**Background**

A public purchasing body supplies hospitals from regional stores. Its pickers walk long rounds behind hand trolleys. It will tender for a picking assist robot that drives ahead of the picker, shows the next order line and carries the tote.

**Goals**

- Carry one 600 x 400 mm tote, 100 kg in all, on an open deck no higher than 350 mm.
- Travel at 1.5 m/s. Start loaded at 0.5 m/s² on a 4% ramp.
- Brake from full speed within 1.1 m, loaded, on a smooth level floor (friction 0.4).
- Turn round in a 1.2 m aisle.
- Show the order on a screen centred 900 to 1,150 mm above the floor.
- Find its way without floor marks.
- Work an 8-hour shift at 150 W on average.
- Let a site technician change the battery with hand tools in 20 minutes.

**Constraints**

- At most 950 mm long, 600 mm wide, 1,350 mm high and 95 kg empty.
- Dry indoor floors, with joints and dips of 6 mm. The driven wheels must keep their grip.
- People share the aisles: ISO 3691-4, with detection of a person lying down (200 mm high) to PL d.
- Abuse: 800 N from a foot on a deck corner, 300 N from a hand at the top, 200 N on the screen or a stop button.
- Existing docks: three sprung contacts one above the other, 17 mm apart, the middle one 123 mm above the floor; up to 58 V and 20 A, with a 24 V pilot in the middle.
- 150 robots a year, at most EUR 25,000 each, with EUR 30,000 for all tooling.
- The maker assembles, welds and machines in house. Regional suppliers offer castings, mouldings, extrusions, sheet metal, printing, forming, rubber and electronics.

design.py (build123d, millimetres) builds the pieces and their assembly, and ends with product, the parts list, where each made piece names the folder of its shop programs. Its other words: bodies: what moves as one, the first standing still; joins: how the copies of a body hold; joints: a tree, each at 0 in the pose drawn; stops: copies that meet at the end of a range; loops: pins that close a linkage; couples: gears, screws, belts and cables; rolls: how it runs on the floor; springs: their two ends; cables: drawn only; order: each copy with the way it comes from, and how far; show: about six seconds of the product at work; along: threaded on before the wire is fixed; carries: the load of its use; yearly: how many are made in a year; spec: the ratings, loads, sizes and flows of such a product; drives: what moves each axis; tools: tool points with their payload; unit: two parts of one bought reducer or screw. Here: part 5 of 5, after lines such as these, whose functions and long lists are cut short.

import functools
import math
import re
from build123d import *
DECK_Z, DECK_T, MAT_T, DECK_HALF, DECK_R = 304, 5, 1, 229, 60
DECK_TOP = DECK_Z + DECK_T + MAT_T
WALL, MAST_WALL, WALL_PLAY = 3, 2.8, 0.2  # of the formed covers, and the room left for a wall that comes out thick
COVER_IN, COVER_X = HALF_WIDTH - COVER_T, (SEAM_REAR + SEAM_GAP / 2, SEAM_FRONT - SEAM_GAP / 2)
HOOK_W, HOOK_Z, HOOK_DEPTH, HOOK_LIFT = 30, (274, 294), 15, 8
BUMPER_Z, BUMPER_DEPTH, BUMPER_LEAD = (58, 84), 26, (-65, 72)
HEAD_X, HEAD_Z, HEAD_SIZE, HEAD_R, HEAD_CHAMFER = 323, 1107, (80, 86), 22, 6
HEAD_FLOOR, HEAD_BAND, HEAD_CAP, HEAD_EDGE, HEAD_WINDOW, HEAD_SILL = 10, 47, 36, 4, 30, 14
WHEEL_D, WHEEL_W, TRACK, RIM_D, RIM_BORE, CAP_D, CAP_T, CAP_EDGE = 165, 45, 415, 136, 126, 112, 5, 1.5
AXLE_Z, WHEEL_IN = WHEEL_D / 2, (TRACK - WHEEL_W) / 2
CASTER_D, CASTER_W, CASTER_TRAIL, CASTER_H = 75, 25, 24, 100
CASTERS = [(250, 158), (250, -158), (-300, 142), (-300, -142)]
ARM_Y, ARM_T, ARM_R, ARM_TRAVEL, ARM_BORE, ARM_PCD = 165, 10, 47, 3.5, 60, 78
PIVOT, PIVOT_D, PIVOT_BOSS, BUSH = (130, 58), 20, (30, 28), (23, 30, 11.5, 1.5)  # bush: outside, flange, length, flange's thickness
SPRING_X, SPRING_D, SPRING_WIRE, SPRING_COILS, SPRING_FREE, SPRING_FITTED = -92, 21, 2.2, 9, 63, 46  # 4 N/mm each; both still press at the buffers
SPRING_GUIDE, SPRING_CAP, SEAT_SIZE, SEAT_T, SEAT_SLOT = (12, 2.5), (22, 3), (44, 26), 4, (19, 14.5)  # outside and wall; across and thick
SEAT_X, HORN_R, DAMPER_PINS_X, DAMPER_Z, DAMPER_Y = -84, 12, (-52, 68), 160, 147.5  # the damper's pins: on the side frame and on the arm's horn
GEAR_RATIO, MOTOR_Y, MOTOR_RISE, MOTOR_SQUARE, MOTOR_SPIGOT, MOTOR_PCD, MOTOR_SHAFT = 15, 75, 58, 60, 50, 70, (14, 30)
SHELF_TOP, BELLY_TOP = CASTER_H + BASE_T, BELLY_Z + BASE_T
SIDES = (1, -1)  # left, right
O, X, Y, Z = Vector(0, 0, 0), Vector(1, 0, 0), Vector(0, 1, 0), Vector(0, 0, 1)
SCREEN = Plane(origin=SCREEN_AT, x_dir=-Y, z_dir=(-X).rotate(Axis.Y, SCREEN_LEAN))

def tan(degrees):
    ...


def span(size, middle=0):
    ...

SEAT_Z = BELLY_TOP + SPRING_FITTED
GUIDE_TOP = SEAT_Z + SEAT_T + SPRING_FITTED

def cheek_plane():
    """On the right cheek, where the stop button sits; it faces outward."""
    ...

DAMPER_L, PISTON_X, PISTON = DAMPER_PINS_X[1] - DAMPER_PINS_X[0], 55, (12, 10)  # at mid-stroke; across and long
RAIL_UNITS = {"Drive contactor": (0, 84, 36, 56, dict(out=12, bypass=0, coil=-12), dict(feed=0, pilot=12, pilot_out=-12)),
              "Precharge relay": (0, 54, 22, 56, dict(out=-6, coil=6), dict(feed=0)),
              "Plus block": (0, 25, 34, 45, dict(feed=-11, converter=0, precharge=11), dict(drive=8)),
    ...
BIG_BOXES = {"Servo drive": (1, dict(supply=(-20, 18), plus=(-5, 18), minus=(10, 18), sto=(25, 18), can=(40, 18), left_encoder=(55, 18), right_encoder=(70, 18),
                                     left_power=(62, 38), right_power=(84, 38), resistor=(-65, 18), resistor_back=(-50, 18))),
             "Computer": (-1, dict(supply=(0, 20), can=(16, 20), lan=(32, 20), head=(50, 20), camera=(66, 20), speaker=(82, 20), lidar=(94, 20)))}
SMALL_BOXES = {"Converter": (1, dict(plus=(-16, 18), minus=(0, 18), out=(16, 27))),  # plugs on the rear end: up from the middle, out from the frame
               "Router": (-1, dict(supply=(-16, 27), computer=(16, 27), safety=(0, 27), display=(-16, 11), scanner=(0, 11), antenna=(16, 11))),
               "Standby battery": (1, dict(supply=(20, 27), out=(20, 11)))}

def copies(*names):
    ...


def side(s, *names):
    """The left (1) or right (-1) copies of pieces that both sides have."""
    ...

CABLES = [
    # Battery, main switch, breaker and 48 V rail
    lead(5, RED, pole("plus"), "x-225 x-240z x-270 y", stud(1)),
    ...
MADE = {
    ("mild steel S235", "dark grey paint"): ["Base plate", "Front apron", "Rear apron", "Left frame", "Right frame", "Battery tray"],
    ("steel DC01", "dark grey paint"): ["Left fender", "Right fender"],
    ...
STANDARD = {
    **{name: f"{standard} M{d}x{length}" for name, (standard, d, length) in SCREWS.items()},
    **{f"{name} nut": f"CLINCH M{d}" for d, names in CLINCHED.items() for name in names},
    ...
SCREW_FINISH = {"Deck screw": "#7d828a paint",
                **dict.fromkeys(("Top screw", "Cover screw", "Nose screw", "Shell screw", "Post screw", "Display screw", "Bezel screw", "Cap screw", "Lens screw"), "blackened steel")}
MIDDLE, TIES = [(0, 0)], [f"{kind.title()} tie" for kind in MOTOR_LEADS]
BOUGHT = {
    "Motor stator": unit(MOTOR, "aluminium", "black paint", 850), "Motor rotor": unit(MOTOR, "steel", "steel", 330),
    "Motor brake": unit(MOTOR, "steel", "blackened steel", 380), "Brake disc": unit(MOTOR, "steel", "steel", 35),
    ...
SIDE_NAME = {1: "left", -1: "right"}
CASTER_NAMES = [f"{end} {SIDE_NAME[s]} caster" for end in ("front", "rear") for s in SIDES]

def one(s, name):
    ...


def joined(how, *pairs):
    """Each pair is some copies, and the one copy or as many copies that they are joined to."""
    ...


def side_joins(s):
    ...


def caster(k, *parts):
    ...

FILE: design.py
def side_bodies(s):
    hand = SIDE_NAME[s]
    return {
        f"{hand} arm": side(s, "Swing arm", "Caster pad", "Spring seat", "Rocker screw", "Pivot boss", "Pivot bush", "Bearing housing", "Housing screw", "Outer ring", "Outer spacer",
                            "Bearing clip", "Gearbox", "Motor stator", "Motor brake", "Motor encoder", "Motor screw")
        + caster(SIDES.index(s), "plate") + side(s, "Damper pin", "Damper screw")[1::2],
        f"{hand} damper": side(s, "Damper tube"), f"{hand} piston": side(s, "Damper rod"),
        f"{hand} wheel": side(s, "Wheel shaft", "Inner ring", "Inner spacer", "Stub key", "Wheel key", "Wheel hub", "Tread", "Wheel cap", "Wheel screw", "Gearbox output"),
        f"{hand} rotor": side(s, "Motor rotor", "Brake disc", "Encoder disc", "Motor key", "Gearbox input"),
    }


def side_joints(s):
    hand, y = SIDE_NAME[s], s * ARM_Y
    return [
        {"name": f"{hand} arm", "type": "hinge", "on": "frame", "moves": f"{hand} arm", "at": [PIVOT[0], y, PIVOT[1]], "axis": Y, "range": [-ARM_TRAVEL, ARM_TRAVEL],
         "holds_by": "load"},  # the floor sets it, like a balance
        {"name": f"{hand} wheel", "type": "hinge", "on": f"{hand} arm", "moves": f"{hand} wheel", "at": [0, s * TRACK / 2, AXLE_Z], "axis": Y},
        {"name": f"{hand} rotor", "type": "hinge", "on": f"{hand} arm", "moves": f"{hand} rotor", "at": [0, s * MOTOR_Y, AXLE_Z + MOTOR_RISE], "axis": Z},
        {"name": f"{hand} damper", "type": "hinge", "on": "frame", "moves": f"{hand} damper", "at": [DAMPER_PINS_X[0], s * DAMPER_Y, DAMPER_Z], "axis": Y},
        {"name": f"{hand} piston", "type": "slide", "on": f"{hand} damper", "moves": f"{hand} piston", "at": [DAMPER_PINS_X[0] + PISTON_X, s * DAMPER_Y, DAMPER_Z], "axis": X,
         "range": span(2 * (DAMPER_Z - PIVOT[1]) * tan(ARM_TRAVEL))},  # the arm's buffers end it before the damper bottoms
    ]


def side_springs(s):
    """One from the belly up to the arm's seat, and one from the cap down to it."""
    y = s * ARM_Y
    return [{"copy": copy, "from": ["frame", [SPRING_X, y, fixed]], "to": [f"{SIDE_NAME[s]} arm", [SPRING_X, y, moving]]}
            for copy, fixed, moving in zip(side(s, "Arm spring"), (BELLY_TOP, GUIDE_TOP), (SEAT_Z, SEAT_Z + SEAT_T))]


def put(what, way=None, travel=40, **more):
    """One step of the assembly: a piece's name for all its copies, "@" and a group's name, or a list of copies."""
    names = what if isinstance(what, list) else [what] if what[0] == "@" else copies(what)
    return {"put": names, **({"from": way, "travel": travel} if way is not None else {}), **more}


def group(name, steps, way=None, travel=40, **more):
    return [{"group": name, "steps": steps}, put("@" + name, way, travel, **more)]


def module_steps(s):
    """A drive module is built on the bench, damper and all, and slid onto the pivot shaft."""
    hand, out = SIDE_NAME[s], Y * s
    inner, outer = side(s, "Inner ring"), side(s, "Outer ring")

    def fit(name, way=None, travel=40):
        return put(side(s, name), way, travel)
    return group(f"{hand} module", [
        fit("Swing arm"), fit("Caster pad", -Z), fit("Spring seat", -X), fit("Pivot boss", out), put(side(s, "Pivot bush")[:1], out), put(side(s, "Pivot bush")[1:], -out),
        *group(f"{hand} bearing unit", [
            fit("Bearing housing"),
            *group(f"{hand} shaft", [fit("Wheel shaft"), put([inner[0], outer[0]], out, 70), put(side(s, "Inner spacer")[:1], out, 60), fit("Outer spacer", out, 60),
                                     put([inner[1], outer[1]], out, 60)], -out, 80),
            fit("Bearing clip", -out, 60), fit("Stub key", X, 20)], out, 70),
        put(side(s, "Gearbox", "Gearbox output", "Gearbox input"), -out, 60), fit("Housing screw", out, 50),
        *group(f"{hand} motor", [put(side(s, "Motor stator", "Motor rotor", "Motor brake", "Brake disc", "Motor encoder", "Encoder disc")), fit("Motor key", X)], Z, 50),
        fit("Motor screw", Z, 160),
        put(side(s, "Inner spacer")[1:], out), fit("Wheel key", X, 15),
        *group(f"{hand} wheel", [fit("Wheel hub"), put(side(s, "Tread"), in_place="poured")], out, 60),  # pressed and cured on the hub in a mould
        fit("Wheel cap", out), fit("Wheel screw", out),
        put(side(s, "Damper tube", "Damper rod", "Damper pin"), Z), put(side(s, "Damper screw")[1:], out)], out, 160)


def frame_steps(s):
    hand, out = SIDE_NAME[s], Y * s
    return [
        *group(f"{hand} frame", [put(f"{hand.title()} frame"), put(f"{hand.title()} fender", out), put(side(s, "Deck nut", "Ledge nut", "Nose nut"), -Z, 10),
                                 put(side(s, "Plate nut") + side(s, "Tail nut")[1:], X, 10), put(side(s, "Board standoff", "Box nut") + copies("Standby nut", "Resistor nut") * (s > 0), -out, 20),
                                 put(side(s, "Wide grommet", "Tall grommet"), out, 15), put(side(s, "Wire saddle"), -out, 15)], Z, 300),
        put(side(s, "Foot screw"), Z, 30), put(side(s, "Damper screw")[:1], path=[-out * 50, Z * 200]),
    ]


def electric_steps(s):
    hand, out = SIDE_NAME[s], Y * s
    board, plugs = ("Fuse board", copies("Power plug")) if s > 0 else ("Control board", copies("Signal plug", "Input plug", "Bus plug"))
    return [
        put(side(s, "Outrigger"), out, 100), put(side(s, "Beam screw"), out, 100),
        put([f"{name}-1" for name, (where, _) in (BIG_BOXES | SMALL_BOXES).items() if where == s], out, 110), put(side(s, "Box screw") + copies("Standby screw") * (s > 0), out, 100),
        *group(board.lower(), [put(board), put(plugs, out, 20)], out, 100), put(side(s, "Board screw"), out, 100),
    ]


def cover_steps(s):
    hand, out = SIDE_NAME[s], Y * s
    return [
        *group(f"{hand} cover", [put(f"{hand.title()} cover"), put(side(s, "Cover hook", "Light socket"), -out), put(side(s, "Long strip", "Short strip"), out),
                                 put(side(s, "Long diffuser", "Short diffuser"), out)], path=[Z * HOOK_LIFT, out * 60]),
        put(side(s, "Cover screw"), out, 20),
    ]


BEHIND_SCREEN, CHEEK_OUT = -SCREEN.z_dir, cheek_plane().z_dir
ORDER = [
    put("Base plate"),
    *group("front apron", [put("Front apron"), *[put(side(s, "Cover nut")[1:], Y * -s, 10) for s in SIDES]], X, 250),
    *group("rear apron", [put("Rear apron"), *[put(side(s, "Cover nut")[:1], Y * -s, 10) for s in SIDES], put(copies("Tail nut")[::2] + copies("Block nut"), X, 10)], -X, 140),
    put("Battery tray", Z, 100), put("Caster nut", Z, 10), put(copies("Foot nut", "Pivot nut", "Buffer nut", "Guide nut", "Strap nut"), -Z, 10),
    put(["Edge bush-1"], Z), put(["Edge bush-2"], -X, 15),
    *group("charge block", [put("Charge block"), put("Charge pad", -X), put("Pad sleeve", X), put("Cable lug", X), put("Pad screw", X)], -X), put("Block screw", -X),
    *[step for s in SIDES for step in (*group(f"{SIDE_NAME[s]} end cap", [put(f"{SIDE_NAME[s].title()} end cap"), put(side(s, "End cap insert"), Y * -s, 15)], Y * s),
                                       put(side(s, "End cap screw"), Y * -s, 20))],
    *[put(caster(k), -Z, 70) for k in (2, 3)], put("Caster screw", -Z, 20),
    put(copies("Pivot dowel", "Mast dowel", "Frame dowel", "Arm buffer"), Z), put("Inertial unit", Z), put("Inertial screw", Z),
    # Brackets and modules go onto the shaft while they are loose, so no two bores need be in line; a hoist lowers the whole axle onto its two dowels
    *group("axle", [put("Pivot shaft"), *[step for s in SIDES for step in (put(side(s, "Pivot bracket"), Y * s, 60), *module_steps(s),
                                                                           put(side(s, "Pivot cap"), Y * s), put(side(s, "Shaft screw"), Y * s))]], Z, 300),
    put("Pivot screw", Z, 80), put("Pivot set screw", Z), *[put(caster(k), -Z, 110) for k in (0, 1)], put("Rocker screw", -Z, 20),
    put(copies("Arm spring")[::2], -X), put("Spring guide", Z, 110), put(copies("Arm spring")[1::2], Z, 60), put("Spring cap", Z), put("Guide screw", Z, 120),
    put("Rail spacer", Z, 60), put("Spacer screw", Z, 60),
    put("Lead stay", Z, 150), put("Lead stay screw", Z, 150), put(copies(*TIES), in_place="tied"),
    put(copies("Long rail", "Short rail"), Z, 100), put("Rail screw", Z, 100), *[put(name, Z, 110) for name in RAIL_UNITS], put("Speaker", Z), put("Speaker screw", Z),
    # The mast's four leads are drawn into the core on the bench, before the guide tubes go in
    *group("mast core", [put("Mast foot"), put("Mast core", Z), put("Core sleeve", Y, 50), put("Core bush", -X), put("Guide tube", Y, 50)], Z),
    put("Mast bolt", Z), put("Mast nut", -Z, 20),
    *group("scanner", [put("Scanner cradle"), put("Jack screw", Z), put("Scanner", Z), put("Scanner screw", -Z, 15)], Z, 60),
    put("Cradle screw", Z), *frame_steps(1), *frame_steps(-1),
    put("Battery mat", Z, 280),
    *[step for k, beam in enumerate(copies("Cross beam")) for step in
      group(f"beam {k + 1}", [put([beam]), *[put(side(s, "Beam nut")[2 * k:2 * k + 2], Y * -s, 10) for s in SIDES]], Z, 70)],
    *electric_steps(1), *electric_steps(-1), put("Brake resistor", Y), put("Resistor screw", Y), put("Charge contactor", Y), put("Contactor screw", -Y),
    # The nose's pieces come from the front, and go that way with the mast standing
    put("Switching edge", X, 200), put("Nose cover", X, 240), put("Nose screw", Z, 20),
    *group("scanner deck", [put("Scanner deck"), put("Stay nut", -Z, 10), put("Lidar bush", Z), put("Nose post", Z), put("Post screw", -Z), put("Post washer", Z)], path=[Z * 10, X * 240]),
    put("Ledge screw", Z), put("Nose bearer", Z, 60), put("Bearer screw", Z, 60),
    put("Mast stay", Z, 60), put("Stay screw", Z, 50), put("Mast clamp", Z, 60), put("Core bolt", X, 80), put("Lidar", X, 90),
    *group("depth camera", [put("Camera bracket"), put("Depth camera", X), put("Camera screw", -X)], Z, 60), put("Bracket screw", Z),

    *group("nose top", [put("Nose top"), put(["Stop button-1"], CHEEK_OUT, 50), put(["Stop nut-1"], -CHEEK_OUT)], path=[Z * (WALL + 1), X * 240]),
    *group("button plate", [put("Button plate"), put(["Stop button-2", *copies("Power button", "Reset button", "Release switch", "Charge socket")], -X, 50),
                            put(["Stop nut-2", *copies("Button nut")], X), put(copies("Main switch", "Fan"), X), put(copies("Switch nut", "Fan filter"), -X), put("Fan screw", -X)], -X, 70),
    put("Plate screw", -X, 20), put("Tail cover", -X, 120), put("Tail screw", -X, 20), *cover_steps(1), *cover_steps(-1),
    *group("nose deck", [put("Nose deck"), put("Nose mat", Z)], X, 200), put("Top screw", Z), put("Mast gasket", Z, 640),
    *group("mast top", [
        put("Neck"), put("Head plate", Z), put("Screen bush", BEHIND_SCREEN),
        *group("head", [put("Head carrier"), put("Head window", Z, 50), put("Head camera", Z, 50), put("Lens screw", -Z), put("Head cap", Z), put("Cap screw", Z, 50)], Z),
        put("Head screw", -Z, 20),
        *group("screen", [
            put("Screen back"), put("Screen insert", BEHIND_SCREEN, 15), put("Antenna jack", -BEHIND_SCREEN), put("Jack nut", BEHIND_SCREEN, 15), put("Display", -BEHIND_SCREEN),
            put("Display screw", BEHIND_SCREEN), *group("bezel", [put("Screen bezel"), put("Bezel insert", BEHIND_SCREEN, 15)], -BEHIND_SCREEN),
            put("Bezel screw", BEHIND_SCREEN)], -BEHIND_SCREEN, 80),
        put("Screen screw", BEHIND_SCREEN, 50), put("Aerial coupler", BEHIND_SCREEN)], Z, 130),
    put("Neck bolt", Y, 70), put("Neck nut", -Y),
    *group("right shell", [put("Right mast shell"), put("Shell post", Y), put("Shell insert", Y)], path=[-Y * 47, X * 150]),
    *group("left shell", [put("Left mast shell"), put("Shell boss", -Y)], Y, 130), put("Shell screw", Y), put("Antenna", BEHIND_SCREEN, 60),
    # Last, as in service: the battery goes in from above, and the deck closes over it
    put("Battery", Z, 280), *group("strap", [put("Battery strap"), put("Strap pad", -Z)], Z, 280), put("Strap screw", Z, 280),
    *group("deck", [put("Deck"), put("Deck mat", Z), put("Grip cup", -Z)], Z), put("Deck screw", Z),
]

product = {
    "name": "Warehouse picking assist robot",
    "yearly": 150,
    "pieces": {
        **{name: {"folder": name.lower().replace(" ", "_"), "material": material, "finish": finish} for (material, finish), names in MADE.items() for name in names},
        **{name: {"bought": size, **({"finish": SCREW_FINISH[name]} if name in SCREW_FINISH else {})} for name, size in STANDARD.items()},
        **BOUGHT,
    },
    "bodies": {
        "frame": ["Base plate-1"], **side_bodies(1), **side_bodies(-1),
        **{f"{name} {part}": caster(k, part) for k, name in enumerate(CASTER_NAMES) for part in ("fork", "wheel")},
    },
    # The screws of the drive modules, casters and frame have thread locker too, and mats, strips and the switching edge their own adhesive
    "joins": [
        *joined("weld", (copies("Front apron", "Rear apron", "Battery tray"), copies("Base plate")), (copies("Mast foot"), copies("Mast core")),
                (copies("Head plate"), copies("Neck"))),  # MIG fillets; the tray is stitched
        *joined("press", (copies("Pivot dowel", "Mast dowel", "Frame dowel", "Foot nut", "Caster nut", "Pivot nut", "Buffer nut", "Guide nut", "Strap nut"), copies("Base plate")),
                (copies("Block nut"), copies("Rear apron")), (copies("Standby nut", "Resistor nut"), copies("Left frame")),
                (copies("Stay nut", "Lidar bush"), copies("Scanner deck")), (copies("Screen insert"), copies("Screen back")), (copies("Bezel insert"), copies("Screen bezel")),
                (copies("Shell insert"), copies("Shell post")), (copies("Edge bush", "Screen bush", "Core bush"), copies("Base plate", "Front apron", "Neck", "Mast core"))),
        *joined("glue", (copies("Deck mat", "Nose mat"), copies("Deck", "Nose deck")), (copies("Switching edge"), copies("Front apron")), (copies("Head window"), copies("Head carrier")),
                (copies("Strap pad"), copies("Battery strap")), (copies("Battery mat"), copies("Battery tray")), (copies("Grip cup"), copies("Deck")),
                (copies("Guide tube", "Core sleeve"), copies("Mast core")), (copies("Aerial coupler"), copies("Neck")),
                (copies("Shell boss"), copies("Left mast shell")), (copies("Shell post"), copies("Right mast shell"))),
        *joined("solder", (copies("Power plug"), copies("Fuse board")), (copies("Signal plug", "Input plug", "Bus plug"), copies("Control board"))),
        *[[f"{name}-1", ("Long rail-1", "Short rail-1")[rail], "snap"] for name, (rail, *_) in RAIL_UNITS.items()],  # each has its own rail clip
        *side_joins(1), *side_joins(-1),
    ],
    "joints": [
        *side_joints(1), *side_joints(-1),
        *[joint for name, (x, y), body in zip(CASTER_NAMES, CASTERS, ("left arm", "right arm", "frame", "frame")) for joint in (
            {"name": f"{name} swivel", "type": "hinge", "on": body, "moves": f"{name} fork", "at": [x, y, CASTER_H - 12], "axis": Z},
            {"name": f"{name} wheel", "type": "hinge", "on": f"{name} fork", "moves": f"{name} wheel", "at": [x - CASTER_TRAIL, y, CASTER_D / 2], "axis": Y})],
    ],
    "stops": [{"joint": f"{SIDE_NAME[s]} arm", "at": angle, "between": [one(s, "Swing arm"), buffer]}
              for s in SIDES for angle, buffer in zip((-ARM_TRAVEL, ARM_TRAVEL), side(s, "Arm buffer"))],
    "loops": [{"between": [f"{SIDE_NAME[s]} piston", f"{SIDE_NAME[s]} arm"], "at": [DAMPER_PINS_X[1], s * DAMPER_Y, DAMPER_Z], "axis": Y} for s in SIDES],
    "springs": [*side_springs(1), *side_springs(-1)],
    "couples": [{"follows": f"{SIDE_NAME[s]} rotor", "drive": f"{SIDE_NAME[s]} wheel", "ratio": s * GEAR_RATIO,
                 "between": side(s, "Gearbox input", "Gearbox output"), "unit": True} for s in SIDES],
    # 0.8 N m x 15 x 0.85 = 10 N m; the peak is the servo drive's current limit. 3000 rpm / 15 = 1200 degrees a second, 1.7 m/s, which the safety controller holds to 1.5
    "drives": [{"joint": f"{SIDE_NAME[s]} wheel", "by": side(s, "Motor stator", "Motor rotor"), "rated": 10, "peak": 25, "speed": 1200, "brake": True} for s in SIDES],
    "rolls": {"along": X, "wheels": [*[[f"{SIDE_NAME[s]} wheel", one(s, "Tread")] for s in SIDES], *[[f"{name} wheel", f"Caster wheel-{k + 1}"] for k, name in enumerate(CASTER_NAMES)]]},
    "tools": [{"on": "Deck mat-1", "at": [-60, 0, DECK_TOP], "payload_kg": 100}],
    "carries": [{"on": ["Deck mat-1"], "newtons": 1000}],
    # Rails
    #   48 V (42 to 58), 40 A: battery, main switch on the tail, two-pole breaker, plus and minus blocks; 6 mm2. Nothing else feeds the blocks, so the key
    #   kills all that follows, docked or not. The drive contactor feeds the servo drive (2 x 20 A peak), once the precharge relay has filled its
    #   capacitors through 47 ohm (1.2 A, on a 2 A tap).
    #   Charging, 58 V, 20 A: the outer pads or the charge socket, each through an ideal diode, the two-pole charge contactor and the battery's own charge
    #   port (25 A fuse); 4 mm2. The charger's 24 V pilot works the contactor's coil, through the main switch's auxiliary contact and a mirror contact of
    #   the drive contactor: a flat robot charges, but not one whose key is out or whose drive has power, and the charge is off before the robot can leave.
    #   A link returns the coil to minus on the charger's side of the contacts. The dock switches on when it finds that coil between pilot and minus.
    #   24 V, 8 A: converter, on the plus block's 7.5 A tap, and fuse board: computer 4 A; control board 3 A; safety controller and brakes 2 A each; the servo
    #   drive's logic, display, scanner, router and the standby battery's charger 1 A each. No rail reaches 60 V, so there is no protective earth;
    #   the frame's static charge drains to the floor through the antistatic casters.
    #   5 V, 0.5 A: the control board's regulator, for its CAN transceiver and the inertial unit; 3.3 V for its controller. The computer's USB feeds both
    #   cameras and the lidar.
    # Drivers and inputs
    #   Each motor: the servo drive, by the orange lead (4 x 1.5 mm2). Its encoder: the safety controller, which loops it on to the drive, by green leads.
    #   Its 24 V brake: the brake relay, by the black lead.
    #   Brake resistor: the servo drive's chopper, from 59 V. It takes 740 W, where a stop returns 340 W and 210 J, so the ramp holds with a
    #   full pack or an open contactor. The brakes alone, 0.5 N m each, stop the loaded robot at 1.2 m/s2.
    #   The resistor's thermal switch: the safety controller, by a yellow lead of two cores. If the chopper sticks on, the switch opens, and the controller
    #   drops drive contactor, precharge relay and brake relay at once, until it is reset.
    #   Both stop buttons, the switching edge, the scanner's two outputs, the reset button and the mirror contacts of contactor and brake relay: the safety
    #   controller, by yellow leads. It picks the scanner's field by speed and direction, and allows 1.5 m/s ahead, 0.3 m/s astern or turning on the spot,
    #   and 0.15 m/s ahead where the field is muted. The fields allow for 1.2 m/s2, which the loaded wheels still pass at a friction of 0.4; a stop from
    #   0.15 m/s then takes 13 of the 20 by which the edge stands before the nose.
    #   When the scanner trips, it has the drive ramp down at 1.2 m/s2, watches the ramp, and takes torque and brake supply away at standstill. A stop button
    #   or the edge starts the same ramp, and a delayed output drops the drive contactor 1.5 s later (IEC 60204-1, category 1); a missed ramp drops it at
    #   once. It reports to the computer by Ethernet.
    #   The release switch puts the standby battery on the brakes by both poles, for an hour of pushing with all else dead; its third pole makes the safety
    #   controller keep the torque off.
    #   One pole of the power button wakes the battery; the other asks the control board to shut down, and the board then switches the battery off by CAN.
    #   Power button, the charge contactor's auxiliary contact, the diodes' alarm, fan and both lights: the control board, by grey leads, as is the CAN bus
    #   to computer, servo drive, battery and inertial unit. Display and scanner: the router, by blue leads. Cameras, lidar and speaker: the computer.
    #   The fan blows filtered air in over the battery; it leaves past drive and computer by the fenders' slots, and by the gearboxes' notches.
    "cables": CABLES,
    "order": ORDER,
    "show": [
        {"light": True, "seconds": 0.5}, {"move": {"roll": 700}, "seconds": 2.4},
        {"move": {f"{name} swivel": 180 for name in CASTER_NAMES}, "seconds": 0.8}, {"move": {"roll": 0}, "seconds": 2.4},
    ],
    "spec": {"grams": 79000, "size": [None, 2 * (COVER_IN + BUMPER_DEPTH), HEAD_Z + HEAD_BAND + HEAD_CAP], "volts": 50.4, "watts": 150, "run_hours": 8,
             # A picker's step on a corner of the deck, and a hand that pushes the robot by its mast, presses on the screen or strikes a stop button
             "loads": [{"on": "Nose deck-1", "newtons": 800, "way": -Z, "at": [205, 200, DECK_Z + DECK_T]},
                       *[{"on": "Head carrier-1", "newtons": 300, "way": way} for way in (X, Y)], {"on": "Screen back-1", "newtons": 200, "way": BEHIND_SCREEN},
                       {"on": "Stop button-1", "newtons": 200, "way": -CHEEK_OUT}, {"on": "Stop button-2", "newtons": 200, "way": X}]},
}
